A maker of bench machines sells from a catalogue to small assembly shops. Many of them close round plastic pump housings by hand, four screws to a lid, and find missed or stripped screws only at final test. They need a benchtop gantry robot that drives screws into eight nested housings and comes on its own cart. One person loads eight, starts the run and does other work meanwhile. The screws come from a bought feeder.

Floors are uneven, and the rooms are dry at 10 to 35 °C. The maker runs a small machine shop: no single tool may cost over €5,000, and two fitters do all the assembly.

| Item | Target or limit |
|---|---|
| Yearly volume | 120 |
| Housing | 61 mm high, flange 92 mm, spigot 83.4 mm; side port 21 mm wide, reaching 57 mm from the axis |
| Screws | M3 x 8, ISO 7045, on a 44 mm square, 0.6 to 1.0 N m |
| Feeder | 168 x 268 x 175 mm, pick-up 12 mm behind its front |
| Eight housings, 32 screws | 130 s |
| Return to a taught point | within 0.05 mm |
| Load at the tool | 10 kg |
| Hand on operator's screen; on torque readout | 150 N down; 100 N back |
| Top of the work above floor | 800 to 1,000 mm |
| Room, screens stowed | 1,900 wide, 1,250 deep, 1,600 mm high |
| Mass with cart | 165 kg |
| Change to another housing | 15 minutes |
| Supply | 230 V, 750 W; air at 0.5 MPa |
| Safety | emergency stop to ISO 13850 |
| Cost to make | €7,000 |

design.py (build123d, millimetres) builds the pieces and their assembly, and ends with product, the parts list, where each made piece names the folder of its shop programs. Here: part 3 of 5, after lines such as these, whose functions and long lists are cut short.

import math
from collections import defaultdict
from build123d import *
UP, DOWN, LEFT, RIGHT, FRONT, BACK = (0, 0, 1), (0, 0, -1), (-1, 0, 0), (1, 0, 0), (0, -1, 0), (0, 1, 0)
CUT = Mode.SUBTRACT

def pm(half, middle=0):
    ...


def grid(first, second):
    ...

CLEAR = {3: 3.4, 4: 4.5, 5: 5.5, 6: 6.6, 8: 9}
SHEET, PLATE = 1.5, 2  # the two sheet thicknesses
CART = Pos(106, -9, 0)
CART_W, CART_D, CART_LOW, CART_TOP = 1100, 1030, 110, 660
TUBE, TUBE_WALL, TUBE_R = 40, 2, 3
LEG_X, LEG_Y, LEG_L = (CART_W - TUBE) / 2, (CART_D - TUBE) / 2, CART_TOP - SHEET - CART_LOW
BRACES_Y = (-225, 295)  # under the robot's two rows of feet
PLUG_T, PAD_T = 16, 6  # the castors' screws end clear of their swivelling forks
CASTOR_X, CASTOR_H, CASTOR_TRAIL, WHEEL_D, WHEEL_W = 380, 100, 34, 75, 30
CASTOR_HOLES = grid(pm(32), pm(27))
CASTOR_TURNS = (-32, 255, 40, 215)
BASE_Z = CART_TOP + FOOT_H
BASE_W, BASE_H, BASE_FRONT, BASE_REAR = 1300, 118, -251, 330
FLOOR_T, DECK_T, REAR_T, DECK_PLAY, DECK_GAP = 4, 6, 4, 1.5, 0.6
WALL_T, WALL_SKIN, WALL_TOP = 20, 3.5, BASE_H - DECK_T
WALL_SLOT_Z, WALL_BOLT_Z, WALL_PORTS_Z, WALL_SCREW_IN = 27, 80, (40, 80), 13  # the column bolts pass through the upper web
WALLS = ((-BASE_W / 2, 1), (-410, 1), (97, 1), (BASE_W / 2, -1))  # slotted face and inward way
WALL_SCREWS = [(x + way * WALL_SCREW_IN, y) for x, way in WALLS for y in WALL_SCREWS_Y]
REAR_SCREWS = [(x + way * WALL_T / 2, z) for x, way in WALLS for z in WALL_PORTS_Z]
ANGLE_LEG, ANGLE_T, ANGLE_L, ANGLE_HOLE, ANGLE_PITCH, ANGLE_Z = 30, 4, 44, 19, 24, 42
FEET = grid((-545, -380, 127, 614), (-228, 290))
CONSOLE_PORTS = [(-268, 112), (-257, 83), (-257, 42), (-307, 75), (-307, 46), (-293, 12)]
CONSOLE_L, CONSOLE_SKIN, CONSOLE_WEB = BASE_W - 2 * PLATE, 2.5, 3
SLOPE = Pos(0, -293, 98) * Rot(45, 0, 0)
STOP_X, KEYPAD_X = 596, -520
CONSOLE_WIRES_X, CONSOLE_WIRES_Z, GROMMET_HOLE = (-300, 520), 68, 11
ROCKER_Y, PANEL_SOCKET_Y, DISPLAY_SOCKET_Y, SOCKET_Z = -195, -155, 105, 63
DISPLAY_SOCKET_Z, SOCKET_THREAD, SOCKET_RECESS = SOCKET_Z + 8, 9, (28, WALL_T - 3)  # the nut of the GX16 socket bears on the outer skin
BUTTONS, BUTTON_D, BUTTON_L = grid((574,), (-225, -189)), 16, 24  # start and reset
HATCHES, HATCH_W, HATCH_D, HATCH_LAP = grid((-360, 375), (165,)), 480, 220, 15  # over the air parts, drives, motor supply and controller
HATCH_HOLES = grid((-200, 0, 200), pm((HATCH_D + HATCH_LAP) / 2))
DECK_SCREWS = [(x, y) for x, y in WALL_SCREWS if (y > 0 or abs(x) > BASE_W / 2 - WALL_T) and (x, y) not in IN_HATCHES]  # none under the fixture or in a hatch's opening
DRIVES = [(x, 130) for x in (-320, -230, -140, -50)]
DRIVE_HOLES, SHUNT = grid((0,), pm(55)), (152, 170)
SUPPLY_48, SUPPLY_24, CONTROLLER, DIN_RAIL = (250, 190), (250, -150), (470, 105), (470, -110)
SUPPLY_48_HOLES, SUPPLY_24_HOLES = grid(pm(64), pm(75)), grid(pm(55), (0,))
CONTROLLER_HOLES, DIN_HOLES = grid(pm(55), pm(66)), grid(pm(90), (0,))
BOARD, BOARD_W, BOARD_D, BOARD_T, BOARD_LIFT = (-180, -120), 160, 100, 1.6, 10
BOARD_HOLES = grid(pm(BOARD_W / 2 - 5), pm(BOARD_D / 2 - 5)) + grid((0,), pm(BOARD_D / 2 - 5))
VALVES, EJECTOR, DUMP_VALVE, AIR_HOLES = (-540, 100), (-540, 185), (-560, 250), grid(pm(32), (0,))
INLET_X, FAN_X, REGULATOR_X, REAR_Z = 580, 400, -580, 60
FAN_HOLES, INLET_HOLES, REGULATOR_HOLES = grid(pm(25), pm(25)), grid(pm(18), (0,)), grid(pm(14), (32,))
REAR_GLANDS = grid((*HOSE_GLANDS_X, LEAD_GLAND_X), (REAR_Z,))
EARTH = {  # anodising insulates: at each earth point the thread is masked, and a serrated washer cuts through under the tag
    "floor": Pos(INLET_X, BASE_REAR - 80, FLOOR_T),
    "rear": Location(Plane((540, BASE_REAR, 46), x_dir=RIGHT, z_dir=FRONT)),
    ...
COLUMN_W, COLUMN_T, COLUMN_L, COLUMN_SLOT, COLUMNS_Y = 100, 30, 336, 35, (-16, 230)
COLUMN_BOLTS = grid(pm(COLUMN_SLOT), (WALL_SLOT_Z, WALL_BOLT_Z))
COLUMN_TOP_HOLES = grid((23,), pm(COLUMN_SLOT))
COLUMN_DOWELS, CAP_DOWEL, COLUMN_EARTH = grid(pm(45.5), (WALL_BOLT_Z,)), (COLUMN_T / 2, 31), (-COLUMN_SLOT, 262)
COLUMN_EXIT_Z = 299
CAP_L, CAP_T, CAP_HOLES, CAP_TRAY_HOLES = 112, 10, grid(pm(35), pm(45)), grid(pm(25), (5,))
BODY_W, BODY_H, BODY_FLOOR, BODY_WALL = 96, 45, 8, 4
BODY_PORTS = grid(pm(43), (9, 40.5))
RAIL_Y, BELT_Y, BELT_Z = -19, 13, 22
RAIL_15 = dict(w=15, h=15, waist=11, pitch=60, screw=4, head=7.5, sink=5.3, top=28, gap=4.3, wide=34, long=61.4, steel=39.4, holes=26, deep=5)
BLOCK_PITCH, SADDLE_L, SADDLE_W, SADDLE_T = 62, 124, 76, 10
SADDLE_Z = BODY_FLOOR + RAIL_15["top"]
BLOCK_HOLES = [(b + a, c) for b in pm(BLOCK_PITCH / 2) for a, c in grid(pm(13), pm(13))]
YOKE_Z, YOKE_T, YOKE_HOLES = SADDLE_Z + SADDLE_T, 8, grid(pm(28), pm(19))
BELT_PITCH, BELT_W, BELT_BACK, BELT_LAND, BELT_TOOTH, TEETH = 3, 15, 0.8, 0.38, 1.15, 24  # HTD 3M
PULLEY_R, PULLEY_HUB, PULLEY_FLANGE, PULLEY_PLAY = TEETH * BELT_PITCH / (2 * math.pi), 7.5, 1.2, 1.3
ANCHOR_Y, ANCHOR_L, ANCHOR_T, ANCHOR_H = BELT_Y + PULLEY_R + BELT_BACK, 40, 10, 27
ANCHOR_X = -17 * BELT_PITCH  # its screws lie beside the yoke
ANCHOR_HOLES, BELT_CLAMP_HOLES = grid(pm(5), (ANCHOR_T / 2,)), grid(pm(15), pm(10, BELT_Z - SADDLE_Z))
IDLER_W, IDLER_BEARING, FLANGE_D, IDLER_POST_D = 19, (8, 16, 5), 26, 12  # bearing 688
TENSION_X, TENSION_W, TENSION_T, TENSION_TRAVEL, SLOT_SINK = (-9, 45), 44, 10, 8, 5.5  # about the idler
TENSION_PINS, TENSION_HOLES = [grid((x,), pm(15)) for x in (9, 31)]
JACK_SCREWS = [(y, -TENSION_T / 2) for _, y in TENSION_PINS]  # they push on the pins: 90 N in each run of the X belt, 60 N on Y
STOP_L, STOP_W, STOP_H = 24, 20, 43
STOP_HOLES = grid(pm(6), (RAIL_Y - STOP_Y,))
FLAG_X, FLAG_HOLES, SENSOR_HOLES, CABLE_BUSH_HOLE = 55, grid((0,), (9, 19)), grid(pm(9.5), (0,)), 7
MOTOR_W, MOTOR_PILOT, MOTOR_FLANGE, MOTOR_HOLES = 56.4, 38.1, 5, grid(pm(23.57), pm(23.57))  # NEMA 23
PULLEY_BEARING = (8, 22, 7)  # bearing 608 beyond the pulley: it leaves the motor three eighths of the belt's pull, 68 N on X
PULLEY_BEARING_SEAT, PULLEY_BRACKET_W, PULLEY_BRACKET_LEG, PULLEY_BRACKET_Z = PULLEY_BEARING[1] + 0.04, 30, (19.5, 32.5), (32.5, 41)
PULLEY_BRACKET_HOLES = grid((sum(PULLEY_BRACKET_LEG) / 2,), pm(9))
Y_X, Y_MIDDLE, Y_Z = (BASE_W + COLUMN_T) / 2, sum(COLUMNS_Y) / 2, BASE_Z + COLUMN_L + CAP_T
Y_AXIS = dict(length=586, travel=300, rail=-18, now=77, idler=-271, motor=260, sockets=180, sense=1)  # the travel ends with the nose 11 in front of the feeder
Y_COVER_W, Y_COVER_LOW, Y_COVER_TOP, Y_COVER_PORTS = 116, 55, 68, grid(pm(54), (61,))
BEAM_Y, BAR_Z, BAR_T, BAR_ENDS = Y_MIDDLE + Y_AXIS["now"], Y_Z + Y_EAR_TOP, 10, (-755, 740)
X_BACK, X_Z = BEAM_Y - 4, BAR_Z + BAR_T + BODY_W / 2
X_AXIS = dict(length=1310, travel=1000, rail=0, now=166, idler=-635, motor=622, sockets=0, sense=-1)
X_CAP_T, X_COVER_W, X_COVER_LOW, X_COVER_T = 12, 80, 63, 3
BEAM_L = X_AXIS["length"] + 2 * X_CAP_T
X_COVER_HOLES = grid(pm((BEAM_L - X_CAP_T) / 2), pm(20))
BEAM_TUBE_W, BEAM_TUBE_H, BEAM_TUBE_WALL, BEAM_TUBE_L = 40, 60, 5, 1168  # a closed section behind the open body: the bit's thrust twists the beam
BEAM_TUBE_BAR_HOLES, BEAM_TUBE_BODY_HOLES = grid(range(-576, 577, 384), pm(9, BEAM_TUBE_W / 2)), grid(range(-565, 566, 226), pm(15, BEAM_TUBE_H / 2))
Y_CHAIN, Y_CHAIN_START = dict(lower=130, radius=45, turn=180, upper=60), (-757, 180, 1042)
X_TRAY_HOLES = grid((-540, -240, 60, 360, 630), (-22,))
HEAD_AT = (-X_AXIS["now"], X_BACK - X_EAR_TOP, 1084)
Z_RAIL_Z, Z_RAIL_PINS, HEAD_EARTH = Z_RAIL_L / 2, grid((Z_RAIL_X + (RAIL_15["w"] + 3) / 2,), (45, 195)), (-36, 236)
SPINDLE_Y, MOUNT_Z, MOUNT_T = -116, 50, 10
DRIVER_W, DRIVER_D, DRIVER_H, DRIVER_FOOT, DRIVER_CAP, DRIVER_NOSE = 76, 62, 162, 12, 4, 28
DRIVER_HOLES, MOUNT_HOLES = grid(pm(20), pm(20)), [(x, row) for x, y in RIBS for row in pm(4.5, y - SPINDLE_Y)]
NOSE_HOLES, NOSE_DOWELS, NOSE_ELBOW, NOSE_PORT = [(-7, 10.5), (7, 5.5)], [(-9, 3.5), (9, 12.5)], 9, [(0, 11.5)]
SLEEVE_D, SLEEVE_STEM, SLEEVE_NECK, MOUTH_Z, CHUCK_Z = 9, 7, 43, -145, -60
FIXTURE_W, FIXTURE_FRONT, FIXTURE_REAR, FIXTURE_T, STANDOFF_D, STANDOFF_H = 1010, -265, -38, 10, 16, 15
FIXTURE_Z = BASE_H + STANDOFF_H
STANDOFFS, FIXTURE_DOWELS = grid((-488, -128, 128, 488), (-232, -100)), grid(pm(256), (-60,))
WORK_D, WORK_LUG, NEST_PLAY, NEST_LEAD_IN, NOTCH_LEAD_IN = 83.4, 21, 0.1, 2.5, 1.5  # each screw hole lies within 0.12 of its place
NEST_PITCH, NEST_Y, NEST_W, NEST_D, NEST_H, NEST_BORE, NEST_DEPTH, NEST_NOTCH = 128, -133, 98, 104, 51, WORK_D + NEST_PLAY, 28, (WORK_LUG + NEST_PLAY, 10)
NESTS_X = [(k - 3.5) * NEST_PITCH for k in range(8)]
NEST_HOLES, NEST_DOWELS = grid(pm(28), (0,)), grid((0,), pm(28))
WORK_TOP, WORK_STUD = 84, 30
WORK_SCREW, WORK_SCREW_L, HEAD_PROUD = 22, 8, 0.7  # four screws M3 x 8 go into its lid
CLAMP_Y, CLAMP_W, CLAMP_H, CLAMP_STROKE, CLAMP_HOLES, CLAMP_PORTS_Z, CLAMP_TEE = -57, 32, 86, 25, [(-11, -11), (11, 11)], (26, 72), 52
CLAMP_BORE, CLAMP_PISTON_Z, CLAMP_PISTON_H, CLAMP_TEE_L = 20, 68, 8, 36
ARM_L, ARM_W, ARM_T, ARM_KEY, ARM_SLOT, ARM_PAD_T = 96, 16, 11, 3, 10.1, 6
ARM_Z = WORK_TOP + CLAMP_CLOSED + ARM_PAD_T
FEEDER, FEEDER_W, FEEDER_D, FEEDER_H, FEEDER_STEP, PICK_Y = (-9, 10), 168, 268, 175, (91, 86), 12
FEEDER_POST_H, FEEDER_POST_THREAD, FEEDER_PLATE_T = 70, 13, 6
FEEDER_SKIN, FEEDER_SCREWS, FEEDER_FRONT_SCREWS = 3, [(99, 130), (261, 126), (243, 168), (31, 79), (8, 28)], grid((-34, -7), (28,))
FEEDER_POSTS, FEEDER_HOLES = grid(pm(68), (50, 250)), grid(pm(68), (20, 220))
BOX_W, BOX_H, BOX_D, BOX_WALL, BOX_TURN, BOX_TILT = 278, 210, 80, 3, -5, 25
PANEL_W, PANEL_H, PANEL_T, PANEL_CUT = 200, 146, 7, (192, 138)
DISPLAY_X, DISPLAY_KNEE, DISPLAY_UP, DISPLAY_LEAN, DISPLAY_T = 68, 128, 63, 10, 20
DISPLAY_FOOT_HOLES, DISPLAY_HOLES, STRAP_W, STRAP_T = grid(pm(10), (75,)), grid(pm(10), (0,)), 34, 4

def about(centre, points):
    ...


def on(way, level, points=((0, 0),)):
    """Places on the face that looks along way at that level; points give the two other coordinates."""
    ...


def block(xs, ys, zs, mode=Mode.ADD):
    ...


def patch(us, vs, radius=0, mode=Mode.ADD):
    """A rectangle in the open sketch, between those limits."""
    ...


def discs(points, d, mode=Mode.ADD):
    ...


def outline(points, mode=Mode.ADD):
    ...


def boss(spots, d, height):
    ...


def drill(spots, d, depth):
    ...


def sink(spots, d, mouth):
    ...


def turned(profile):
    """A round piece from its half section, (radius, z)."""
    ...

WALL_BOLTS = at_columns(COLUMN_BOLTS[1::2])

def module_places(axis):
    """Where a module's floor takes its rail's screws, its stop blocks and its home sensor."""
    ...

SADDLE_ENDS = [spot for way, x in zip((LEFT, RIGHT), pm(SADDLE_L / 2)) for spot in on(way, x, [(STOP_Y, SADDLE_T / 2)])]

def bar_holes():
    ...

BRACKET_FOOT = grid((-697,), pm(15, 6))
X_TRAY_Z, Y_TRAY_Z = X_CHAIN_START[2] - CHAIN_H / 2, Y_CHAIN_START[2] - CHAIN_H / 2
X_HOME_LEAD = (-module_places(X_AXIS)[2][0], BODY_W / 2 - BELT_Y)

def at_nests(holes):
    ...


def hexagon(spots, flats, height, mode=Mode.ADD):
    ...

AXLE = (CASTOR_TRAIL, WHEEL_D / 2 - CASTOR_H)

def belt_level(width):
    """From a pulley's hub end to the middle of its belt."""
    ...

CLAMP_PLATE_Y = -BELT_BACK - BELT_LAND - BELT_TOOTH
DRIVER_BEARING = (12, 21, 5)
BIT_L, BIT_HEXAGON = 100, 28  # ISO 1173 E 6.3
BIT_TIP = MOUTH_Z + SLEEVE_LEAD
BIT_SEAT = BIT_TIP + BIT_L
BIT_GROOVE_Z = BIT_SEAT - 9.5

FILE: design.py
def driver_outline():
    with BuildSketch() as shape:
        Rectangle(DRIVER_W, DRIVER_D)
        chamfer(shape.vertices(), 4)
    return shape.sketch


def make_driver_sleeve():
    with BuildPart() as sleeve:
        with BuildSketch(Plane.XY.offset(DRIVER_FOOT)):
            add(driver_outline())
            RectangleRounded(DRIVER_W - 8, DRIVER_D - 4, 3, mode=CUT)
            discs(grid(pm(DRIVER_W / 2), range(-21, 22, 6)), 2.4, CUT)
        extrude(amount=DRIVER_H - DRIVER_FOOT - DRIVER_CAP)
    return sleeve.part

def make_driver_foot():
    with BuildPart() as foot:
        extrude(driver_outline(), amount=DRIVER_FOOT)
        drill(on(DOWN, 0), 14, DRIVER_FOOT)
        drill(on(UP, DRIVER_FOOT), DRIVER_BEARING[1], DRIVER_BEARING[2])
        drill(on(DOWN, 0, DRIVER_HOLES), 4, 9)
    return foot.part


def make_driver_nose():
    r = DRIVER_NOSE / 2 - 0.02
    seam = [(r, -23.6), (r - 0.4, -24), (r, -24.4)]
    with BuildPart() as nose:
        add(turned([(7, 0), (r, 0), *seam, (r, -34), (r - 1, -35), (7, -35)]))
        drill(on(DOWN, -35), DRIVER_BEARING[1], DRIVER_BEARING[2])
    return nose.part


def make_driver_cap():
    with BuildPart() as cap:
        extrude(Pos(0, 0, DRIVER_H) * driver_outline(), amount=-DRIVER_CAP)
        drill(on(UP, DRIVER_H), 12, DRIVER_CAP)  # under the socket
    return cap.part


def make_driver_motor():
    with BuildPart() as motor:
        add(turned([(6.1, DRIVER_FOOT), (28, DRIVER_FOOT), (28, 125), (6.1, 125), (6.1, 112), (15.5, 112), (15.5, 38), (6.1, 38)]))
        boss(on(UP, 125, grid(pm(23), (0,))), 5, 15)
    return motor.part


def make_driver_board():
    with BuildPart() as board:
        block(pm(30), pm(25), (140, 141.6))
        block((10, 17), pm(4), (135, 140))  # the encoder's read head
    return board.part


def make_driver_spindle():
    chuck = [(0, CHUCK_Z), (6.5, CHUCK_Z), (6.5, -48), (9.5, -47), (9.5, -35.5), (6, -35.5)]
    rotor = [(6, 40), (15, 40), (15, 110), (6, 110), (6, 133), (18, 133), (18, 134), (0, 134)]  # with its encoder disc
    with BuildPart() as spindle:
        add(turned(chuck + rotor))
        hexagon(on(UP, CHUCK_Z), 6.45, BIT_SEAT - CHUCK_Z, CUT)  # 6.35 mm bit holder
        with Locations((0, 3.9, BIT_GROOVE_Z)):
            Sphere(1.25)
    return spindle.part


def make_bit():
    with BuildPart() as bit:
        add(turned([(0, BIT_TIP), (0.5, BIT_TIP), (2, BIT_TIP + 3), (2, CHUCK_Z), (0, CHUCK_Z)]))
        hexagon(on(UP, BIT_SEAT - BIT_HEXAGON), 6.35, BIT_HEXAGON)
        with BuildSketch(Plane.XY.offset(BIT_GROOVE_Z)):
            Circle(5)
            Circle(2.5, mode=CUT)
        extrude(amount=1.1, both=True, mode=CUT)
        with Locations((0, 0, BIT_TIP)), GridLocations(3, 3, 2, 2):  # cross tip
            Box(2.2, 2.2, 12, mode=CUT)
    return bit.part


def make_driver_socket():
    return turned([(0, DRIVER_H), (9.5, DRIVER_H), (9.5, DRIVER_H + 13), (8, DRIVER_H + 15), (0, DRIVER_H + 15)])


def make_driver_plug():
    return turned([(r, DRIVER_H + z) for r, z in ((0, 15), (7.5, 15), (7.5, 22), (9, 23), (8.5, 44), (6, 46), (5.5, 76), (0, 76))])


def make_nose_fitting():
    with BuildPart() as fitting:
        boss(on(RIGHT, 0), 5, 4)
        hexagon(on(LEFT, 0), 8, 3)
        boss(on(LEFT, -3), 7, NOSE_ELBOW - 3)
        boss(on(BACK, -4.5, [(-NOSE_ELBOW, 0)]), 9, 20)
        drill(on(RIGHT, 4), 2.5, 4 + NOSE_ELBOW)
        drill(on(BACK, 15.5, [(-NOSE_ELBOW, 0)]), 4.1, 18)
    return fitting.part


# ---------------------------------------------------------------- clamps, work and feeder


def make_clamp_cylinder():
    with BuildPart() as cylinder:
        with BuildSketch():
            RectangleRounded(CLAMP_W, CLAMP_W, 3)
            discs(grid(pm(CLAMP_W / 2), (0,)), 4, CUT)
        extrude(amount=CLAMP_H)
        drill(on(UP, CLAMP_H), 12.1, 10)
        drill(on(UP, CLAMP_PISTON_Z + CLAMP_PISTON_H), CLAMP_BORE, CLAMP_STROKE + CLAMP_PISTON_H + 2)
        drill(on(DOWN, 0, CLAMP_HOLES), 4, 10)
        ports = grid((0,), CLAMP_PORTS_Z)
        boss(on(BACK, CLAMP_W / 2, ports), 9, CLAMP_TEE - CLAMP_W / 2)  # throttles and push-in tees
        boss(on(BACK, CLAMP_W / 2 + 6, ports), 13, 14)
        boss(on(RIGHT, -CLAMP_TEE_L / 2, grid((CLAMP_TEE,), CLAMP_PORTS_Z)), 12, CLAMP_TEE_L)
        drill(on(RIGHT, CLAMP_TEE_L / 2, grid((CLAMP_TEE,), CLAMP_PORTS_Z)), 6.1, CLAMP_TEE_L)
    return cylinder.part


def make_clamp_rod():
    """It turns in its piston, between two collars."""
    low, high = CLAMP_PISTON_Z, CLAMP_PISTON_Z + CLAMP_PISTON_H
    with BuildPart() as rod:
        add(turned([(0, low - 2), (6, low - 2), (6, low), (4, low), (4, high), (6, high), (6, ARM_Z + ARM_KEY), (0, ARM_Z + ARM_KEY)]))
        for side in (-1, 1):
            block((side * 5, side * 7), pm(6), (ARM_Z - 0.5, ARM_Z + ARM_KEY), CUT)
        drill(on(UP, ARM_Z + ARM_KEY), 6, 12)
    return rod.part


def make_blanking_plug():
    return turned([(0, -12), (3.05, -12), (3.05, 0), (4, 0), (4, 5), (0, 5)])


WORK_SCREWS, WORK_STUDS = grid(pm(WORK_SCREW), pm(WORK_SCREW)), grid(pm(WORK_STUD), pm(WORK_STUD))


def make_work_housing():
    lower = [(0, NEST_H - NEST_DEPTH), (WORK_D / 2, NEST_H - NEST_DEPTH), (WORK_D / 2, NEST_H), (46, NEST_H), (46, NEST_H + 4)]
    upper = [(40, NEST_H + 4), (40, 67), (39.3, 67.5), (40, 68), (40, WORK_TOP - 1), (39, WORK_TOP), (0, WORK_TOP)]
    with BuildPart() as housing:
        add(turned(lower + upper))
        boss(on(FRONT, -30, [(0, NEST_H + 7)]), 19, 27)
        block(pm(10.5), (-NEST_D / 2 + 1, -30), (NEST_H - 9.5, NEST_H + 7))
        drill(on(FRONT, -57, [(0, NEST_H + 7)]), 12, 15)
        drill(on(UP, WORK_TOP, WORK_SCREWS), 2.5, WORK_SCREW_L + 2)
        sink(on(UP, WORK_TOP, WORK_SCREWS), 2.5, 3.7)
    return housing.part


def make_work_screws():
    with BuildPart() as screws:
        boss(on(UP, NEST_H + 4, WORK_STUDS), 3, WORK_TOP - NEST_H - 7)
        boss(on(UP, NEST_H + 4, WORK_STUDS), 4.8, 4)
    return screws.part


FEEDER_THREADS = on(RIGHT, FEEDER_W / 2 - FEEDER_SKIN, FEEDER_SCREWS) + on(LEFT, FEEDER_SKIN - FEEDER_W / 2, FEEDER_SCREWS) + on(FRONT, 1, FEEDER_FRONT_SCREWS) + on(DOWN, 0, FEEDER_HOLES)


def feeder_side(inset):
    with BuildSketch(Plane.YZ) as side:
        step_y, step_z = FEEDER_STEP[0] + inset, FEEDER_STEP[1] - inset
        outline([(inset, 0), (FEEDER_D, 0), (FEEDER_D, FEEDER_H - inset), (step_y, FEEDER_H - inset), (step_y, step_z), (inset, step_z)])
        fillet([v for v in side.vertices() if v.Y > 1], 5)
    return side.sketch


def make_feeder_body():
    with BuildPart() as body:
        extrude(feeder_side(1), amount=FEEDER_W / 2 - FEEDER_SKIN, both=True)
        block(pm(60), (FEEDER_STEP[0] + 20, FEEDER_D - 20), (60, FEEDER_H), CUT)  # hopper
        block(pm(15), (0, FEEDER_STEP[0] + 20), (60, FEEDER_STEP[1] + 8), CUT)  # the rail's way out
        drill(FEEDER_THREADS, 4, 9)
    return body.part


def make_feeder_side():
    with BuildPart() as side:
        extrude(feeder_side(0), amount=FEEDER_SKIN / 2, both=True)
        drill(on(RIGHT, FEEDER_SKIN / 2, FEEDER_SCREWS), CLEAR[4], FEEDER_SKIN)
        with Locations(*[(x, y, z) for x in pm(FEEDER_SKIN / 2) for y, z in grid(range(135, 256, 20), (26, 44, 62, 100, 118, 136))]):
            Box(2, 6, 13, mode=CUT)
    return side.part


def make_feeder_rail():
    top = FEEDER_STEP[1]
    with BuildPart() as rail:
        block(pm(5), (20, FEEDER_D - 40), (60, top))
        block(pm(14), (-3, 30), (60, top - 3))
        boss(on(UP, top - 3, [(0, PICK_Y + 11)]), 28, 3)  # the turntable that parts one screw from the row
        block(pm(1.6), (38, FEEDER_D), (top - 14, top), CUT)
        drill(on(UP, top, [(0, PICK_Y)]), 3.2, 14)
        block((3, 5), (55, FEEDER_STEP[0] - 5), (top, top + 22))  # holding plate
        block((-12, 22), (FEEDER_STEP[0] - 7, FEEDER_STEP[0] - 5), (top + 3, top + 24))
        boss(on(FRONT, FEEDER_STEP[0] - 7, [(16, top + 18), (10, top + 8)]) + on(RIGHT, 5, grid((62, 72), (top + 14,))), 5.5, 2)  # its screws' heads
        boss(on(FRONT, -3, grid(pm(8), (64,))), 4.5, 1.5)
        for x in pm(8):  # the outlet's height is set in two slots
            block(pm(1.5, x), (-3, -1), (69, 79), CUT)
        block(pm(60), (150, 158), (top + 22, top + 28))  # brush arm
        block(pm(8), (152, 156), (top, top + 22))
    return rail.part


def make_feeder_lid():
    with BuildPart() as lid:
        block(pm(70), (FEEDER_STEP[0] + 15, FEEDER_D - 15), (FEEDER_H - 1, FEEDER_H + 1))
        block((50, 70), (215, 235), (FEEDER_H, FEEDER_H + 5))
    return lid.part


def make_tile(width, height, thickness, radius):
    """A flat face of a bought unit: a screen, a window or a key film."""
    with BuildPart() as tile:
        with BuildSketch():
            RectangleRounded(width, height, radius)
        extrude(amount=thickness)
    return tile.part


def make_feeder_panel():
    with BuildPart() as panel:
        add(make_tile(48, 38, 1, 3))
        boss(on(UP, 1, grid((-15, -2, 15), (-11,))), 7, 0.8)
        boss(on(UP, 1, [(6.5, -11)]), 3.5, 0.8)  # lamp
    return panel.part


# ---------------------------------------------------------------- controls


def make_keypad():
    with BuildPart() as keypad:
        add(make_tile(156, 51, 3.5, 4))
        block(pm(7), pm(3), (-9, 0))
    return keypad.part


def make_keypad_keys():
    with BuildPart() as keys:
        with BuildSketch():
            with Locations(*grid((10, 27, 44, 61), (15, 0)), *grid((-64, -47, -30, -13, 18, 54), (-15,)), *grid((-64,), (15, 0))):
                RectangleRounded(13, 10, 1.5)
        extrude(amount=0.6)
    return keys.part


def make_stop_body():
    return turned([(0, -13), (11, -13), (11, 0), (14.75, 0), (14.75, 14), (8.05, 14), (8.05, 2), (0, 2)])


def make_stop_head():
    with BuildPart() as head:
        add(turned([(0, 7), (8, 7), (8, 19), (19, 19), (19, 27), (11, 29), (11, 28), (0, 28)]))
        fillet(head.edges().filter_by(GeomType.CIRCLE).group_by(SortBy.RADIUS)[-1], 2.5)
    return head.part


def make_stop_contacts():
    with BuildPart() as contacts:
        boss(on(DOWN, -CONSOLE_SKIN), 29, 12)
        block(pm(19), pm(8.5), (-42, -13))
        drill(on(UP, 0), 22.1, 13)
    return contacts.part


def snap_in_body(width, height, depth):
    """The body of a unit that snaps into the wall's 3 mm skin, behind x = 0."""
    with BuildPart() as body:
        with BuildSketch(Plane.YZ):
            RectangleRounded(width, height, 2.7)
        extrude(amount=-depth)
        with BuildSketch():
            outline([(-3, -width / 2 - 0.6), (-3, width / 2 + 0.6), (-9, width / 2), (-9, -width / 2)])
        extrude(amount=3, both=True)
    return body.part


def make_rocker_switch():
    with BuildPart() as switch:
        add(snap_in_body(22, 30, 26))
        block((0, 2.5), pm(12.5), pm(17))
        with BuildSketch(Plane.XZ):
            outline([(2, -14), (4, -14), (10, 14), (2, 14)])
        extrude(amount=10, both=True)
        block((7.5, 10), pm(4.5), (6, 11), CUT)  # the lamp's window
    return switch.part


def make_panel_socket():
    with BuildPart() as socket:
        add(snap_in_body(21.8, 11.8, 24))
        block((0, 1), pm(13), pm(7.5))
        block((-9, 1), pm(7), pm(2.5), CUT)
    return socket.part


def make_panel_plug():
    with BuildPart() as plug:
        with BuildSketch():
            outline([(1, -11), (34, -11), (44, -6), (44, 6), (34, 11), (1, 11)])
        extrude(amount=6.5, both=True)
        chamfer(plug.edges().filter_by(Plane.XY), 1.5)
        block((-8, 1), pm(7), pm(2.5))
        for z in pm(6.5):  # finger grips
            block((8, 30), pm(6), pm(0.6, z), CUT)
        boss(on(RIGHT, 44), 7.5, 14)
        for k in range(4):  # ribbed strain relief
            boss(on(RIGHT, 45.5 + 3.5 * k), 11 - 0.7 * k, 2)
    return plug.part


def make_round_socket():
    return turned([(0, -SOCKET_THREAD), (8, -SOCKET_THREAD), (8, 0), (10.5, 0), (10.5, 2), (9, 2), (9, 14), (7, 14), (6, 30), (0, 30)])


def make_push_button():
    r = BUTTON_D / 2
    return turned([(0, -BUTTON_L), (r - 1, -BUTTON_L), (r - 1, -16), (r, -16), (r, 0), (r + 1.5, 0), (r + 1.5, 0.8), (r, 1.8), (r - 1.5, 1.8), (r - 1.5, 1), (0, 1)])


def make_panel_nut(size, flats):
    with BuildPart() as nut:
        hexagon(on(UP, 0), flats, 4)
        drill(on(DOWN, 0), size, 4)
    return nut.part


def make_gland():
    with BuildPart() as gland:
        boss(on(DOWN, 0), 12, 8)
        hexagon(on(UP, 0), 16, 11)
        drill(on(UP, 11), 6.6, 19)
    return gland.part


PANEL_SIDE = PANEL_CUT[1] / 2 - 0.5


def make_touch_panel():
    with BuildPart() as panel:
        add(make_tile(PANEL_W, PANEL_H, PANEL_T, 4))
        chamfer(panel.edges().group_by(Axis.Z)[-1], 1)
        block(pm(77), pm(45, 2), (PANEL_T - 1, PANEL_T), CUT)
        with BuildSketch():
            RectangleRounded(PANEL_CUT[0] - 1, PANEL_CUT[1] - 1, 4)
        extrude(amount=-27)
        for side in (-1, 1):  # undercut slots for the clips
            block(pm(20.2), (side * PANEL_SIDE, side * (PANEL_SIDE - 6)), (-13.1, -9.9), CUT)
            block(pm(20.2), (side * (PANEL_SIDE - 2), side * (PANEL_SIDE - 6)), (-14, -9), CUT)
    return panel.part


def make_panel_clamp():
    with BuildPart() as clamp:
        block(pm(60), (PANEL_SIDE, PANEL_SIDE + 8), (-BOX_WALL - 14, -BOX_WALL))
        with BuildSketch(Plane.YZ):
            for side in (-1, 1):
                outline([(PANEL_SIDE - deep, side * out - 11.5) for deep, out in ((0, 0.7), (0, 1.5), (2, 1.5), (2, 1.9), (5.5, 1.2), (5.5, 0.7))])
        extrude(amount=20, both=True)
    return clamp.part


def make_driver_display():
    with BuildPart() as display:
        with BuildSketch(Plane.XZ) as shape:
            outline([(-70, 49), (65, 49), (68, -33), (47, -68), (22, -68), (10, -50), (-68, -50)])
            fillet(shape.vertices(), 7)
        extrude(amount=DISPLAY_T)
        fillet(display.edges().group_by(Axis.Y)[0], 3)
        with BuildSketch(Plane.XZ.offset(DISPLAY_T)):
            patch((-62, 60), (-35, 42), 3)
        extrude(amount=-1.5, mode=CUT)
        drill(on(BACK, 0, DISPLAY_HOLES), 4, 8)
    return display.part


# ---------------------------------------------------------------- electrics and air parts in the base


def make_stepper_drive():
    with BuildPart() as drive:
        block(pm(37.5), pm(59), (0, 2))
        block(pm(37.5), pm(49), (0, 34))
        block((26, 37.5), pm(45), (20, 34), CUT)  # the step with the terminal plugs
        with Locations((-8, 0, 34)), GridLocations(8, 1, 7, 1):
            Box(4, 100, 12, mode=CUT)
        drill(on(UP, 2, DRIVE_HOLES), CLEAR[4], 2)
    return drive.part


def make_braking_shunt():
    with BuildPart() as shunt:
        block(pm(15), pm(59), (0, 2))
        block(pm(15), pm(47), (0, 30))
        drill(on(UP, 2, DRIVE_HOLES), CLEAR[4], 2)
    return shunt.part


def make_supply(width, length, holes):
    with BuildPart() as supply:
        block(pm(width / 2), pm(length / 2), (0, 30))
        block(pm(width / 2 - 4), (-length / 2, 14 - length / 2), (16, 30), CUT)  # terminal row
        with Locations((0, 8, 30)), GridLocations(8, 1, int(width // 10), 1):
            Box(3, length / 2, 2, mode=CUT)
        for x, y in holes:  # mounting feet
            block(pm(7, x), pm(10, y), (0, 2))
        drill(on(UP, 2, holes), CLEAR[4], 2)
    return supply.part


def make_driver_controller():
    with BuildPart() as controller:
        block(pm(75), pm(72), (0, 2))
        block(pm(75), pm(60), (0, 60))
        with Locations((0, 0, 60)), GridLocations(10, 1, 13, 1):
            Box(5, 120, 16, mode=CUT)
        drill(on(UP, 2, CONTROLLER_HOLES), CLEAR[4], 2)
    return controller.part


def make_din_rail():
    with BuildPart() as rail:  # EN 60715, 35 x 7.5
        with BuildSketch(Plane.YZ):
            patch(pm(13.5), (0, 7.5))
            patch(pm(17.5), (6.5, 7.5))
            patch(pm(12.5), (1, 7.5), mode=CUT)
        extrude(amount=100, both=True)
        drill(on(UP, 1, DIN_HOLES), CLEAR[4], 1)
    return rail.part


def make_din_unit(width, depth, height):
    with BuildPart() as unit:
        with BuildSketch(Plane.YZ):
            patch(pm(depth / 2), (4, 0.65 * height))
            patch(pm(depth / 2 - 14), (4, height))
            patch(pm(17.55), (6.45, 7.5), mode=CUT)
            outline([(-17.8, 4), (17.8, 4), (17, 6.5), (-17, 6.5)], CUT)
        extrude(amount=width / 2, both=True)
    return unit.part


def make_mains_inlet():
    with BuildPart() as inlet:
        block(pm(22), (0, 3), pm(18))
        block(pm(13.6), (-50, 0), pm(15.6))
        block(pm(12), (-14, 3), (-4, 13), CUT)
        drill(on(BACK, 3, INLET_HOLES), CLEAR[3], 3)
    return inlet.part


def make_earth_tag():
    with BuildPart() as tag:
        with BuildSketch():
            patch((-4.5, 16), pm(4.5), 4)
            Circle(2.15, mode=CUT)
        extrude(amount=1)
    return tag.part


def make_fan():
    with BuildPart() as fan:
        with BuildSketch(Plane.XZ):
            RectangleRounded(60, 60, 4)
            Circle(28.5, mode=CUT)
            Circle(13)
            with PolarLocations(20, 7):
                Rectangle(19, 6, rotation=20)
            discs(FAN_HOLES, CLEAR[4], CUT)
        extrude(amount=15)
    return fan.part


def make_regulator():
    with BuildPart() as regulator:
        block(pm(20), (0, 2), (-12, 38))
        block(pm(20), (0, 46), pm(14))
        boss(on(UP, 14, [(0, 30)]), 18, 34)
        boss(on(DOWN, -14, [(0, 27)]), 32, 44)
        boss(on(FRONT, 0), 14, 18)
        boss(on(LEFT, -20, [(27, 0)]), 14, 18)
        drill(on(BACK, 2, REGULATOR_HOLES), CLEAR[4], 2)
    return regulator.part


def make_valve_block():
    with BuildPart() as valves:
        block(pm(38), pm(20), (0, 2))
        block(pm(26), pm(28), (0, 24))
        for x in pm(11):
            block(pm(9, x), (-34, 52), (24, 52))
        drill(on(UP, 2, AIR_HOLES), CLEAR[4], 2)
    return valves.part


def make_dump_valve():
    with BuildPart() as valve:
        block(pm(38), pm(10), (0, 2))
        block(pm(20), pm(13), (0, 24))
        block((-2, 20), pm(11), (24, 50))  # coil
        boss(on(UP, 24, [(-11, 0)]), 12, 16)  # silencer
        drill(on(UP, 2, AIR_HOLES), CLEAR[4], 2)
    return valve.part


def make_ejector():
    with BuildPart() as ejector:
        block(pm(38), pm(10), (0, 2))
        block(pm(24), pm(15), (0, 30))
        block((-4, 24), pm(15), (30, 55))  # vacuum switch
        boss(on(UP, 30, [(-14, 0)]), 14, 28)  # silencer
        drill(on(UP, 2, AIR_HOLES), CLEAR[4], 2)
    return ejector.part


# ---------------------------------------------------------------- how it goes together

# Screws in the carriages, the pulleys and the head, and the ball screw's nut, go in with medium thread-locker.
places, bodies, order, joins, joints, couples = defaultdict(list), defaultdict(list), [], [], [], []
HOME = Location()


class Stage:
    """A group that is built in its own frame. Each copy gets its place, its body and its step."""

    def __init__(self, name, frame=HOME, body="frame"):
        self.name, self.frame, self.body, self.steps = name, frame, body, [] if name else order

    def point(self, *p):
        return [round(v, 3) for v in (self.frame * Pos(*p)).position]

    def way(self, direction):
        return [round(v, 6) for v in (self.frame * Pos(*direction)).position - self.frame.position]

    def within(self, frame, body=None):
        inner = Stage(self.name, self.frame * frame, body or self.body)
        inner.steps = self.steps
        return inner

    def also(self, piece, spots=(HOME,), body=None):
        """More copies in the last step."""
        names = [f"{piece}-{len(places[piece]) + k + 1}" for k in range(len(spots))]
        places[piece] += [self.frame * spot for spot in spots]
        bodies[body or self.body] += names
        self.steps[-1]["put"] += names
        return names

    def put(self, piece, spots=(HOME,), way=UP, travel=120, body=None, **how):
        self.steps.append({"put": [], **(how or {"from": self.way(way), "travel": travel})})
        return self.also(piece, spots, body)

    def fasten(self, piece, spots, travel=30, body=None):
        """Copies that come in along their own axis."""
        return self.put(piece, spots, tuple(Plane(spots[0]).z_dir), travel, body)

    def screw(self, kind, size, length, spots, body=None):
        return self.fasten(f"{kind} screw M{size}x{length}", spots, length + 12, body)

    def mount(self, group, way=UP, travel=150, **how):
        order.append({"group": group.name, "steps": group.steps})
        self.steps.append({"put": ["@" + group.name], **(how or {"from": self.way(way), "travel": travel})})

    def joint(self, name, kind, at, axis, moves=None, **more):
        joints.append({"name": name, "type": kind, "on": self.body, "moves": moves or name, "at": self.point(*at), "axis": self.way(axis), **more})


def join(first, second, how):
    joins.extend([a, b, how] for a in first for b in second)


def at(points, z=0):
    return [Pos(x, y, z) for x, y in points]


def build_cart():
    cart = Stage(None, CART)
    corners, levels = grid(pm(LEG_X), pm(LEG_Y)), (CART_LOW + TUBE / 2, CART_LOW + LEG_L - TUBE / 2)
    legs = cart.put("Cart leg", [Pos(x, y, CART_LOW + LEG_L / 2) * Rot(0, 0, 180 * (x > 0)) for x, y in corners])
    sides = cart.put("Cart side rail", [Pos(x, 0, z) * Rot(0, 90, 0) * Rot(-90, 0, 0) for x, z in grid((-LEG_X,), levels)], LEFT)
    sides += cart.put("Cart side rail", [Pos(x, 0, z) * Rot(0, 90, 0) * Rot(-90, 0, 0) for x, z in grid((LEG_X,), levels)], RIGHT)
    lower = cart.put("Cart long rail", [Pos(0, y, levels[0]) * Rot(0, 90, 0) for y in pm(LEG_Y)], DOWN, 60)
    upper = cart.put("Cart long rail", [Pos(0, y, levels[1]) * Rot(0, 90, 0) for y in pm(LEG_Y)])
    upper += cart.put("Cart brace", [Pos(0, y, levels[1]) * Rot(0, 90, 0) for y in BRACES_Y])
    plugs = cart.put("Foot plug", at(corners, CART_LOW), DOWN, 30)
    castors = grid(pm(CASTOR_X), pm(LEG_Y))
    pads = cart.put("Castor pad", at(castors, CART_LOW - PAD_T), DOWN, 30)
    for k in (0, 1):  # MIG welds
        join(sides[2 * k:2 * k + 2], legs[2 * k:2 * k + 2], "weld")
        join([lower[k], upper[k]], legs[k::2], "weld")
        join([lower[k]], pads[k::2], "weld")
    join(upper[2:], sides[1::2], "weld")
    joins.extend([plug, leg, "weld"] for plug, leg in zip(plugs, legs))
    join(cart.put("Cart top", [Pos(0, 0, CART_TOP - SHEET)]), upper[:2] + sides[1::2], "weld")
    for k, (corner, castor, turn) in enumerate(zip(corners, castors, CASTOR_TURNS)):
        foot = Stage(f"levelling foot {k + 1}", CART * Pos(*corner))
        foot.put("Foot stud")
        foot.also("Foot base")
        foot.put("Nut M16", [Pos(0, 0, 46)])  # stands run down; run up against the plug, it locks the height
        cart.mount(foot, DOWN, 50)
        plate = cart.within(Pos(*castor, CART_LOW - PAD_T))
        plate.put("Castor plate", way=DOWN, travel=30)
        fork, axle = plate.within(Rot(0, 0, turn), f"castor swivel {k + 1}"), (AXLE[0], 0, AXLE[1])
        fork.also("Braked castor fork" if castor[1] > 0 else "Castor fork")
        fork.also("Castor wheel", [Pos(axle) * Rot(90, 0, 0)], f"castor wheel {k + 1}")
        plate.joint(fork.body, "hinge", (0, 0, 0), UP)
        fork.joint(f"castor wheel {k + 1}", "hinge", axle, BACK)
        for way, holes in ((FRONT, CASTOR_HOLES[::2]), (BACK, CASTOR_HOLES[1::2])):
            plate.put("Nut M6", on(DOWN, -3, holes), way, 20)
        plate.fasten("Cap screw M6x16", on(UP, PAD_T, CASTOR_HOLES), 2 * TUBE)


BASE, HEAD = Pos(0, 0, BASE_Z), Pos(*HEAD_AT)
Y_TRAY = Pos(-Y_X - BODY_W / 2, COLUMNS_Y[1], Y_TRAY_Z) * Rot(0, 0, 90)
Y_TRAY_SCREWS, X_TRAY_SCREWS = about((0, Y_Z - CAP_T - Y_TRAY_Z), CAP_TRAY_HOLES), [(x, X_Z - across) for x, across in X_TRAY_HOLES]
EARTH_POINTS = {  # beyond the base, the earth lead follows the screwdriver's lead; a tray's screw also bonds what it is screwed to
    **{name: BASE * point for name, point in EARTH.items()},
    "column": BASE * Location(Plane((-BASE_W / 2 - COLUMN_T, COLUMNS_Y[0] - COLUMN_EARTH[0], COLUMN_EARTH[1]), x_dir=UP, z_dir=LEFT)),
    "Y tray": Y_TRAY * Location(Plane((Y_TRAY_SCREWS[0][0], SHEET, Y_TRAY_SCREWS[0][1]), x_dir=LEFT, z_dir=BACK)),
    "X tray": Location(Plane((X_TRAY_SCREWS[0][0], X_BACK + SHEET, X_TRAY_SCREWS[0][1]), x_dir=RIGHT, z_dir=BACK)),
    "head": HEAD * Location(Plane((HEAD_EARTH[0], 0, HEAD_EARTH[1]), x_dir=DOWN, z_dir=BACK)),
}


def fit_earth(stage, name, screw=6, travel=30):
    point = stage.within(stage.frame.inverse() * EARTH_POINTS[name])
    point.put("Serrated washer", travel=travel)
    point.put("Earth tag", [Pos(0, 0, 0.8)], travel=travel)
    point.fasten(f"Pan screw M4x{screw}", on(UP, 1.8), travel)


def bonding_screws(stage, spots):
    """A cover's screws on serrated washers, which earth it through its coat."""
    stage.fasten("Serrated washer", spots)
    stage.screw("Pan", 4, 8, [spot * Pos(0, 0, 0.8) for spot in spots])


def fit_dowels(stage, piece, host, spots, depth):
    join(stage.fasten(piece, [spot * Pos(0, 0, -depth) for spot in spots]), host, "press")


def build_console():
    console = Stage("console", BASE)
    shell = console.put("Console")
    fit_earth(console, "console")
    join(console.fasten("Panel grommet", on(BACK, BASE_FRONT, grid(CONSOLE_WIRES_X, (CONSOLE_WIRES_Z,)))), shell, "snap")
    stop = console.within(SLOPE * Pos(STOP_X, 0))
    stop.put("Stop contacts", way=RIGHT)
    stop.put("Stop body")
    stop.also("Stop head", body="stop button")
    stop.joint("stop button", "slide", (0, 0, 10), DOWN, range=[0, 5], holds_by=["Stop head-1", "Stop body-1"])
    keypad = console.within(SLOPE * Pos(KEYPAD_X, 0))
    join(keypad.put("Keypad"), shell, "glue")  # self-adhesive back
    keypad.also("Keypad film", [Pos(0, 0, 3.5)])
    keypad.also("Keypad keys", [Pos(0, 0, 4)])
    keypad.also("Keypad window", [Pos(-30, 7, 4)])
    for way, side in ((LEFT, -1), (RIGHT, 1)):
        console.put("Console end", [Pos(side * (CONSOLE_L + PLATE) / 2, 0)], way)
        console.screw("Pan", 4, 12, on(way, side * BASE_W / 2, CONSOLE_PORTS))
    return console


def build_rear_panel():
    rear = Stage("rear panel", BASE * Pos(0, BASE_REAR))
    rear.put("Rear panel")
    fit_earth(rear, "rear")
    rear.put("Mains inlet", [Pos(INLET_X, REAR_T, REAR_Z)], BACK)
    rear.screw("Pan", 3, 8, on(BACK, REAR_T + 3, about((INLET_X, REAR_Z), INLET_HOLES)))
    rear.put("Fan", [Pos(FAN_X, 0, REAR_Z)], FRONT)
    rear.screw("Pan", 4, 20, on(FRONT, -15, about((FAN_X, REAR_Z), FAN_HOLES)))
    rear.put("Filter regulator", [Pos(REGULATOR_X, REAR_T, REAR_Z)], BACK)
    rear.screw("Pan", 4, 6, on(BACK, REAR_T + 2, about((REGULATOR_X, REAR_Z), REGULATOR_HOLES)))
    rear.fasten("Gland", on(BACK, REAR_T, REAR_GLANDS))
    rear.fasten("Gland nut", on(FRONT, 0, REAR_GLANDS))
    return rear


def build_base():
    base = Stage("base", BASE)
    base.put("Floor")
    walls = [base.put(name, [Pos(x, 0)]) for name, (x, _) in zip(("Left wall", "Cross wall", "Cross wall", "Right wall"), WALLS)]
    base.screw("Cap", 5, 12, on(DOWN, 0, WALL_SCREWS))
    base.put("Rubber foot", at(FEET), DOWN)
    base.screw("Pan", 4, 10, on(DOWN, -6, FEET))
    for y, _ in WALL_BOLTS:
        base.put("Slot nut", [Pos(x, y, WALL_SLOT_Z) * Rot(0, 0, 180 * (x < 0)) for x in pm(BASE_W / 2)], BACK, BASE_REAR - y + 20)
    base.mount(build_console(), FRONT)
    for x, way in WALLS:
        angle = base.within(Pos(x + way * WALL_T, BASE_FRONT, ANGLE_Z) * Rot(0, 180 * (way < 0), 0))
        angle.put("Corner angle", way=(0, 0, way))
        for side in (RIGHT, BACK):
            angle.fasten("Cap screw M5x12", on(side, ANGLE_T, grid((ANGLE_HOLE,), pm(ANGLE_PITCH / 2))))
    base.mount(build_rear_panel(), BACK)
    base.screw("Cap", 5, 16, on(BACK, BASE_REAR + REAR_T, REAR_SCREWS))
    side = base.within(Pos(BASE_W / 2, 0, SOCKET_Z))
    join(side.put("Rocker switch", [Pos(0, ROCKER_Y)], RIGHT), walls[3], "snap")
    join(side.put("Panel socket", [Pos(0, PANEL_SOCKET_Y)], RIGHT), walls[3], "snap")
    side.put("Panel plug", [Pos(0, PANEL_SOCKET_Y)], RIGHT)
    base.fasten("Display socket", on(RIGHT, BASE_W / 2, [(DISPLAY_SOCKET_Y, DISPLAY_SOCKET_Z)]), 40)
    base.fasten("Display socket nut", on(LEFT, BASE_W / 2 - WALL_T + SOCKET_RECESS[1], [(DISPLAY_SOCKET_Y, DISPLAY_SOCKET_Z)]))
    for k in range(len(WALLS)):
        fit_earth(base, f"wall {k + 1}")
    floor = base.within(Pos(0, 0, FLOOR_T))
    units = [("Stepper drive", DRIVES, DRIVE_HOLES), ("Braking shunt", [SHUNT], DRIVE_HOLES), ("Driver controller", [CONTROLLER], CONTROLLER_HOLES)]
    units += [("Valve block", [VALVES], AIR_HOLES), ("Ejector", [EJECTOR], AIR_HOLES), ("Dump valve", [DUMP_VALVE], AIR_HOLES)]
    for name, spots, holes in units:
        floor.put(name, at(spots))
        floor.screw("Pan", 4, 6, on(UP, 2, [p for spot in spots for p in about(spot, holes)]))
    for name, spot, holes in (("Motor supply", SUPPLY_48, SUPPLY_48_HOLES), ("Logic supply", SUPPLY_24, SUPPLY_24_HOLES)):
        floor.put(name, [Pos(*spot) * Rot(0, 0, 180 * (spot[1] < 0))])
        floor.screw("Pan", 4, 6, on(UP, 2, about(spot, holes)))
    rail = floor.put("DIN rail", at([DIN_RAIL]))
    floor.put("Serrated washer", at(about(DIN_RAIL, DIN_HOLES), 1))
    floor.screw("Pan", 4, 6, on(UP, 1.8, about(DIN_RAIL, DIN_HOLES)))
    fit_earth(base, "floor")
    for name, x in (("Terminal row", -50), ("Contactor", 10), ("Safety relay", 55)):
        join(floor.put(name, at(about(DIN_RAIL, [(x, 0)]))), rail, "snap")
    floor.put("Board spacer", at(about(BOARD, BOARD_HOLES)))
    floor.put("Motion board", at([BOARD], BOARD_LIFT))
    floor.screw("Pan", 3, 16, on(UP, BOARD_LIFT + BOARD_T, about(BOARD, BOARD_HOLES)))
    for x, y in grid(pm(BASE_W / 2), COLUMNS_Y):
        post = base.within(Pos(x, y) * Rot(0, 0, 180 * (x < 0)))
        fit_dowels(post, "Dowel", walls[0 if x < 0 else -1], on(RIGHT, 0, COLUMN_DOWELS), 10)
        column = post.put("Column", way=RIGHT)
        join(post.put("Edge grommet", [Pos(COLUMN_T, 0, COLUMN_EXIT_Z)], RIGHT), column, "snap")
        post.screw("Cap", 6, 30, on(RIGHT, COLUMN_T - 6.5, COLUMN_BOLTS[::2]))
        post.screw("Cap", 6, 50, on(RIGHT, COLUMN_T - 6.5, COLUMN_BOLTS[1::2]))
        post.fasten("Nut M6", on(LEFT, -WALL_T, COLUMN_BOLTS[1::2]), 15)
    for x, y in grid(pm(BASE_W / 2), COLUMNS_Y):
        cap = base.within(Pos(x, y, COLUMN_L) * Rot(0, 0, 180 * (x < 0)))
        plate = cap.put("Column cap")
        if x < 0:  # the left module is the datum; the right one is drawn tight once the beam has run from end to end
            fit_dowels(cap, "Cap dowel", plate, on(UP, CAP_T, [CAP_DOWEL]), CAP_T + 7)
        cap.screw("Cap", 6, 16, on(UP, CAP_T - 6.5, COLUMN_TOP_HOLES))
    fit_earth(base, "column")
    return base

def build_fixture():
    """A change part: it lifts off two dowels after eight screws from above, two of them under the end nests."""
    fixture = Stage("fixture", BASE * Pos(0, 0, FIXTURE_Z + FIXTURE_T))
    plate = fixture.put("Fixture plate", [Pos(0, 0, -FIXTURE_T)])
    clamps = grid(NESTS_X, (CLAMP_Y,))
    fit_dowels(fixture, "Dowel", plate, at(at_nests(NEST_DOWELS)), 9)
    for k, (x, y) in enumerate(clamps):
        name, hand, turn = f"clamp swing {k + 1}", "Left" if x < 0 else "Right", Rot(0, 0, 180 * (x < 0))
        clamp = fixture.within(Pos(x, y))
        cylinder = clamp.put(hand + " clamp cylinder")
        clamp.also(hand + " clamp rod", body=name)
        piston = clamp.within(Pos(0, 0, CLAMP_PISTON_Z), f"clamp stroke {k + 1}")
        piston.also(hand + " clamp piston")
        clamp.joint(piston.body, "slide", (0, 0, CLAMP_PISTON_Z + 4), DOWN, range=[0, CLAMP_STROKE])
        piston.joint(name, "hinge", (0, 0, 4), DOWN, range=[-90, 0] if x < 0 else [0, 90])  # turned by the cylinder's cam in the first CLAMP_SWUNG of the stroke
        arm = clamp.put("Clamp arm", [turn * Pos(0, 0, ARM_Z)], body=name)
        clamp.screw("Cap", 6, 16, on(UP, ARM_Z + ARM_T), name)
        join(clamp.put("Clamp pad", [turn * Pos(ARM_L - 22, 0, ARM_Z - ARM_PAD_T)], DOWN, 10, name), arm, "glue")
    join(clamp.fasten("Blanking plug", on(RIGHT, CLAMP_TEE_L / 2, grid((CLAMP_TEE,), CLAMP_PORTS_Z))), cylinder, "press")  # gripped by the tee's collet
    fixture.screw("Cap", 4, 16, on(DOWN, -FIXTURE_T, [p for clamp in clamps for p in about(clamp, CLAMP_HOLES)]))
    return fixture


def build_deck():
    stand = Stage("feeder", BASE * Pos(*FEEDER, BASE_H + FEEDER_POST_H))
    stand.put("Feeder plate")
    stand.put("Feeder post", at(FEEDER_POSTS, -FEEDER_POST_H), DOWN)
    stand.screw("Flat", 6, 16, on(UP, FEEDER_PLATE_T, FEEDER_POSTS))
    feeder = stand.within(Pos(0, 0, FEEDER_PLATE_T))
    case = feeder.put("Feeder body")
    feeder.also("Feeder side", at(grid(pm((FEEDER_W - FEEDER_SKIN) / 2), (0,))))
    for name in ("Feeder rail", "Feeder lid"):
        feeder.also(name)
    panel = Pos(34, FEEDER_STEP[0] + 1, 138) * Rot(90, 0, 0)
    film = feeder.also("Feeder panel", [panel])
    join(case + feeder.also("Feeder counter", [panel * Pos(0, 7, 1)]), film, "glue")  # a self-adhesive key film with its window
    for way, x in zip((LEFT, RIGHT), pm(FEEDER_W / 2)):
        feeder.screw("Pan", 4, 8, on(way, x, FEEDER_SCREWS))
    feeder.screw("Pan", 4, 8, on(FRONT, 1, FEEDER_FRONT_SCREWS))
    stand.screw("Cap", 4, 12, on(DOWN, 0, FEEDER_HOLES))  # a key reaches them between the posts

    deck = Stage("deck", BASE)
    top = deck.put("Deck", [Pos(0, 0, WALL_TOP)])
    fit_dowels(deck, "Fixture dowel", top, at(FIXTURE_DOWELS, BASE_H), DECK_T)
    fit_earth(deck, "deck")
    deck.fasten("Push button", at(BUTTONS, BASE_H), 40)
    deck.fasten("Push button nut", on(DOWN, WALL_TOP, BUTTONS))
    deck.mount(stand)
    deck.screw("Cap", 6, 16, on(DOWN, WALL_TOP, about(FEEDER, FEEDER_POSTS)))
    return deck


def close_base(robot):
    base = robot.within(BASE)
    base.mount(build_deck(), path=[[0, 0, 40], [0, -700, 0]])  # it slides in under the beam
    base.screw("Flat", 5, 12, on(UP, BASE_H, DECK_SCREWS))
    fit_earth(base, "deck lead", travel=BASE_H + 20)
    base.put("Hatch", at(HATCHES, BASE_H), travel=60)
    for hatch in HATCHES:
        holes = on(UP, BASE_H + PLATE, about(hatch, HATCH_HOLES))
        bonding_screws(base, holes[2:4])
        base.screw("Pan", 4, 8, holes[:2] + holes[4:])
    base.put("Standoff", at(STANDOFFS, BASE_H), travel=30)
    base.mount(build_fixture(), path=[[0, 0, 20], [0, -400, 0]])
    base.screw("Cap", 6, 25, on(UP, FIXTURE_Z + FIXTURE_T - 6.5, STANDOFFS))
    plate = base.within(Pos(0, 0, FIXTURE_Z + FIXTURE_T))
    plate.put("Nest", at(grid(NESTS_X, (NEST_Y,))))
    plate.fasten("Cap screw M5x25", on(UP, NEST_H - NEST_DEPTH - 5.5, at_nests(NEST_HOLES)), 2 * NEST_H)


def fit_pulley(stage, piece, z, body):
    pulley = stage.put(piece, [Pos(0, 0, z)], travel=40, body=body)
    for way, level in ((RIGHT, 7.5), (BACK, 8)):  # the first bears on the shaft's flat
        stage.fasten("Set screw M4x4", on(way, level, [(0, z + PULLEY_HUB / 2)]), 10, body)
    return pulley[0]


def build_module(name, letter, axis, frame, fixed, moving):
    """A belt module without its covers. The axis's joint is named by its letter."""
    module = Stage(name + " module", frame, fixed)
    screws, stops, sensor = module_places(axis)
    body = module.put(letter + " body")
    fit_dowels(module, "Dowel", body, on(DOWN, 0, about((axis["idler"], BELT_Y), TENSION_PINS)), BODY_FLOOR)
    module.put(letter + " rail", [Pos(axis["rail"], RAIL_Y, BODY_FLOOR)])
    module.screw("Cap", 4, 16, on(UP, BODY_FLOOR + RAIL_15["h"] - RAIL_15["sink"], screws))
    for x in pm(BLOCK_PITCH / 2, axis["now"]):
        module.put(letter + " block", [Pos(x, RAIL_Y, BODY_FLOOR)], RIGHT, axis["length"] / 2 - x + BLOCK_PITCH, moving)
    module.put("Stop block", at(stops, BODY_FLOOR))
    module.screw("Cap", 5, 50, on(UP, BODY_FLOOR + STOP_H, [p for stop in stops for p in about(stop, STOP_HOLES)]))
    join(module.put("Cable bush", at([sensor]), DOWN), body, "press")
    module.put("Home sensor", at([sensor], BODY_FLOOR))
    module.screw("Pan", 3, 10, on(UP, BODY_FLOOR + 4, about(sensor, SENSOR_HOLES)))

    motor = Stage(name + " motor", frame * Pos(axis["motor"], BELT_Y) * Rot(0, 0, axis["sockets"]), fixed)
    motor.put(letter + " motor")
    motor.also(letter + " motor shaft", body=name + " rotor")
    pulley = fit_pulley(motor, "Wide pulley", BELT_Z - belt_level(BELT_W), name + " rotor")
    motor.joint(name + " rotor", "hinge", (0, 0, 0), UP)
    module.mount(motor, DOWN, 60)
    module.screw("Cap", 4, 12, on(DOWN, -MOTOR_FLANGE, about((axis["motor"], BELT_Y), MOTOR_HOLES)))

    roller = Stage(name + " roller", frame * Pos(axis["idler"], BELT_Y, BELT_Z), name + " idler")
    idler = roller.put("Idler")
    roller.put("Idler spacer", [Pos(0, 0, IDLER_BEARING[2] - IDLER_W / 2)], body=fixed)
    for way in (UP, DOWN):
        spot = on(way, way[2] * (IDLER_W / 2 - IDLER_BEARING[2]))
        join(roller.fasten("Idler bearing outer", spot), idler, "press")
        roller.also("Idler bearing inner", spot, fixed)
    tension = module.within(Pos(axis["idler"], BELT_Y))
    tension.put("Tension block", way=DOWN)
    tension.screw("Cap", 5, 12, on(DOWN, SLOT_SINK - TENSION_T, TENSION_HOLES))  # drawn tight once the belt is tensioned
    tension.put("Idler post")
    tension.screw("Cap", 6, 10, on(DOWN, 6.5 - TENSION_T))
    tension.mount(roller)
    tension.put("Washer M4", [Pos(0, 0, BELT_Z + IDLER_W / 2)])
    tension.screw("Pan", 4, 8, on(UP, BELT_Z + IDLER_W / 2 + 0.8))
    tension.joint(name + " idler", "hinge", (0, 0, BELT_Z), UP)

    # The grip is closed on the belt's two ends on the bench and set down in the body; then the loop is laid round both pulleys, with the idler slid in.
    grip = Stage(name + " belt grip", frame * Pos(axis["now"] + ANCHOR_X, ANCHOR_Y, SADDLE_Z), moving)
    anchor = grip.put("Belt anchor")
    grip.put("Belt clamp", way=FRONT, travel=30)
    grip.screw("Cap", 3, 16, on(FRONT, CLAMP_PLATE_Y - 4, BELT_CLAMP_HOLES))
    module.mount(grip)
    belt = module.put(letter + " belt", [Pos(axis["idler"], BELT_Y, BELT_Z)], in_place="wound")

    support = Stage(name + " pulley bracket", frame * Pos(axis["motor"], BELT_Y), fixed)
    bracket, spot = support.put("Pulley bracket"), [Pos(0, 0, PULLEY_BRACKET_Z[1] - PULLEY_BEARING[2])]
    join(support.put("Pulley bearing outer", spot), bracket, "glue")  # retaining compound keeps it on its shoulder
    support.also("Pulley bearing inner", spot, name + " rotor")
    module.mount(support)  # the shaft centres it while the belt is slack
    module.screw("Cap", 5, 40, on(UP, PULLEY_BRACKET_Z[1], about((axis["motor"], BELT_Y), PULLEY_BRACKET_HOLES)))
    tension.screw("Set", 4, 16, on(LEFT, TENSION_X[0], JACK_SCREWS))

    saddle = Stage(name + " saddle", frame * Pos(axis["now"], 0, SADDLE_Z), moving)
    saddle.put("Saddle")
    saddle.put("Sensor flag", [Pos(FLAG_X, BELT_Y)], DOWN)
    saddle.screw("Pan", 3, 8, on(DOWN, -PLATE, about((FLAG_X, BELT_Y), FLAG_HOLES)))
    for end in SADDLE_ENDS:
        stud = saddle.fasten("End buffer stud", [end])
        join(saddle.also("End buffer", [end]), stud, "glue")  # comes bonded to its plate
    module.mount(saddle)
    carriage = module.within(Pos(axis["now"], 0, YOKE_Z), moving)
    carriage.screw("Cap", 4, 10, on(UP, -4.5, about((0, RAIL_Y), BLOCK_HOLES)))
    carriage.screw("Cap", 4, 12, on(UP, -4.5, about((ANCHOR_X, ANCHOR_Y), ANCHOR_HOLES)))
    carriage.put(letter + " yoke")
    carriage.screw("Flat", 5, 16, on(UP, YOKE_T, YOKE_HOLES))
    ratio = -axis["sense"] * 360 / (TEETH * BELT_PITCH)  # degrees a millimetre
    couples.append({"follows": name + " rotor", "drive": letter, "ratio": ratio, "between": [pulley, anchor[0]], "belt": belt[0]})
    couples.append({"follows": name + " idler", "drive": name + " rotor", "between": [idler[0], pulley], "belt": belt[0]})
    return module


def build_y_axis(robot):
    robot.joint("Y", "slide", (-Y_X - RAIL_Y, BEAM_Y, Y_Z + BODY_FLOOR + 10), BACK, "beam", range=pm(Y_AXIS["travel"] / 2, Y_AXIS["rail"] - Y_AXIS["now"]))
    for name, x in (("left Y", -Y_X), ("right Y", Y_X)):
        module = build_module(name, "Y", Y_AXIS, Pos(x, Y_MIDDLE, Y_Z) * Rot(0, 0, 90), "frame", "beam")
        for way, side in ((LEFT, -1), (RIGHT, 1)):
            module.put("Y end cap", [Pos(side * (Y_AXIS["length"] + PLATE) / 2, 0)], way)
            module.screw("Pan", 4, 12, on(way, side * (Y_AXIS["length"] / 2 + PLATE), BODY_PORTS))
        module.put("Y cover")
        for way, side in ((LEFT, -1), (RIGHT, 1)):
            module.screw("Pan", 4, 12, on(way, side * (Y_AXIS["length"] / 2 + PLATE), Y_COVER_PORTS))
        robot.mount(module)
        robot.screw("Cap", 5, 12, on(DOWN, Y_Z - CAP_T + 5.5, [p for y in COLUMNS_Y for p in about((x, y), CAP_HOLES)]))
    tray = robot.within(Y_TRAY)
    tray.put("Y chain tray", way=BACK)
    tray.screw("Pan", 4, 8, on(BACK, SHEET, Y_TRAY_SCREWS[1:]))
    fit_earth(robot, "Y tray", 10)


def build_beam(robot):
    beam = robot.within(HOME, "beam")
    beam.joint("X", "slide", (HEAD_AT[0], X_BACK - BODY_FLOOR - 10, X_Z - RAIL_Y), RIGHT, "head", range=pm(X_AXIS["travel"] / 2, X_AXIS["now"]))
    bar = beam.within(Pos(0, BEAM_Y, BAR_Z))
    bar.put("Beam bar")
    bar.screw("Flat", 5, 20, on(UP, BAR_T, bar_holes()))
    bar.put("Chain bracket", [Pos(Y_CHAIN_START[0], 0, BAR_T)])
    bar.screw("Pan", 4, 8, on(UP, BAR_T + PLATE, BRACKET_FOOT))
    module = build_module("X", "X", X_AXIS, Location(Plane((0, X_BACK, X_Z), x_dir=LEFT, z_dir=FRONT)), "beam", "head")
    for way, side in ((LEFT, -1), (RIGHT, 1)):
        module.put("X end cap", [Pos(side * (BEAM_L - X_CAP_T) / 2, 0)], way)
        module.screw("Pan", 4, 20, on(way, side * BEAM_L / 2, BODY_PORTS))
    module.put("X cover", [Pos(0, 0, X_COVER_LOW)])
    module.screw("Pan", 4, 12, on(UP, X_COVER_LOW + X_COVER_T, X_COVER_HOLES))
    beam.mount(module)
    corner = beam.within(Pos(0, X_BACK, BAR_Z + BAR_T))
    tube = corner.put("Beam tube", way=BACK)
    join(corner.put("Cable bush", on(FRONT, BEAM_TUBE_W, [X_HOME_LEAD]), BACK), tube, "press")
    corner.fasten("Cap screw M5x12", on(UP, BEAM_TUBE_WALL, BEAM_TUBE_BAR_HOLES), BEAM_TUBE_H + 20)
    corner.fasten("Cap screw M5x12", on(BACK, BEAM_TUBE_WALL, BEAM_TUBE_BODY_HOLES), BEAM_TUBE_W + 20)
    beam.put("X chain tray", [Pos(0, X_BACK, X_TRAY_Z)], BACK)
    beam.screw("Pan", 4, 8, on(BACK, X_BACK + SHEET, X_TRAY_SCREWS[1:]))
    fit_earth(beam, "X tray", 10)


DRIVER = HEAD * Pos(0, SPINDLE_Y, MOUNT_Z)


def upright(x, y, z):
    """A guide's frame on a face of the head: along z, standing out toward the front."""
    return Location(Plane((x, y, z), x_dir=UP, z_dir=FRONT))
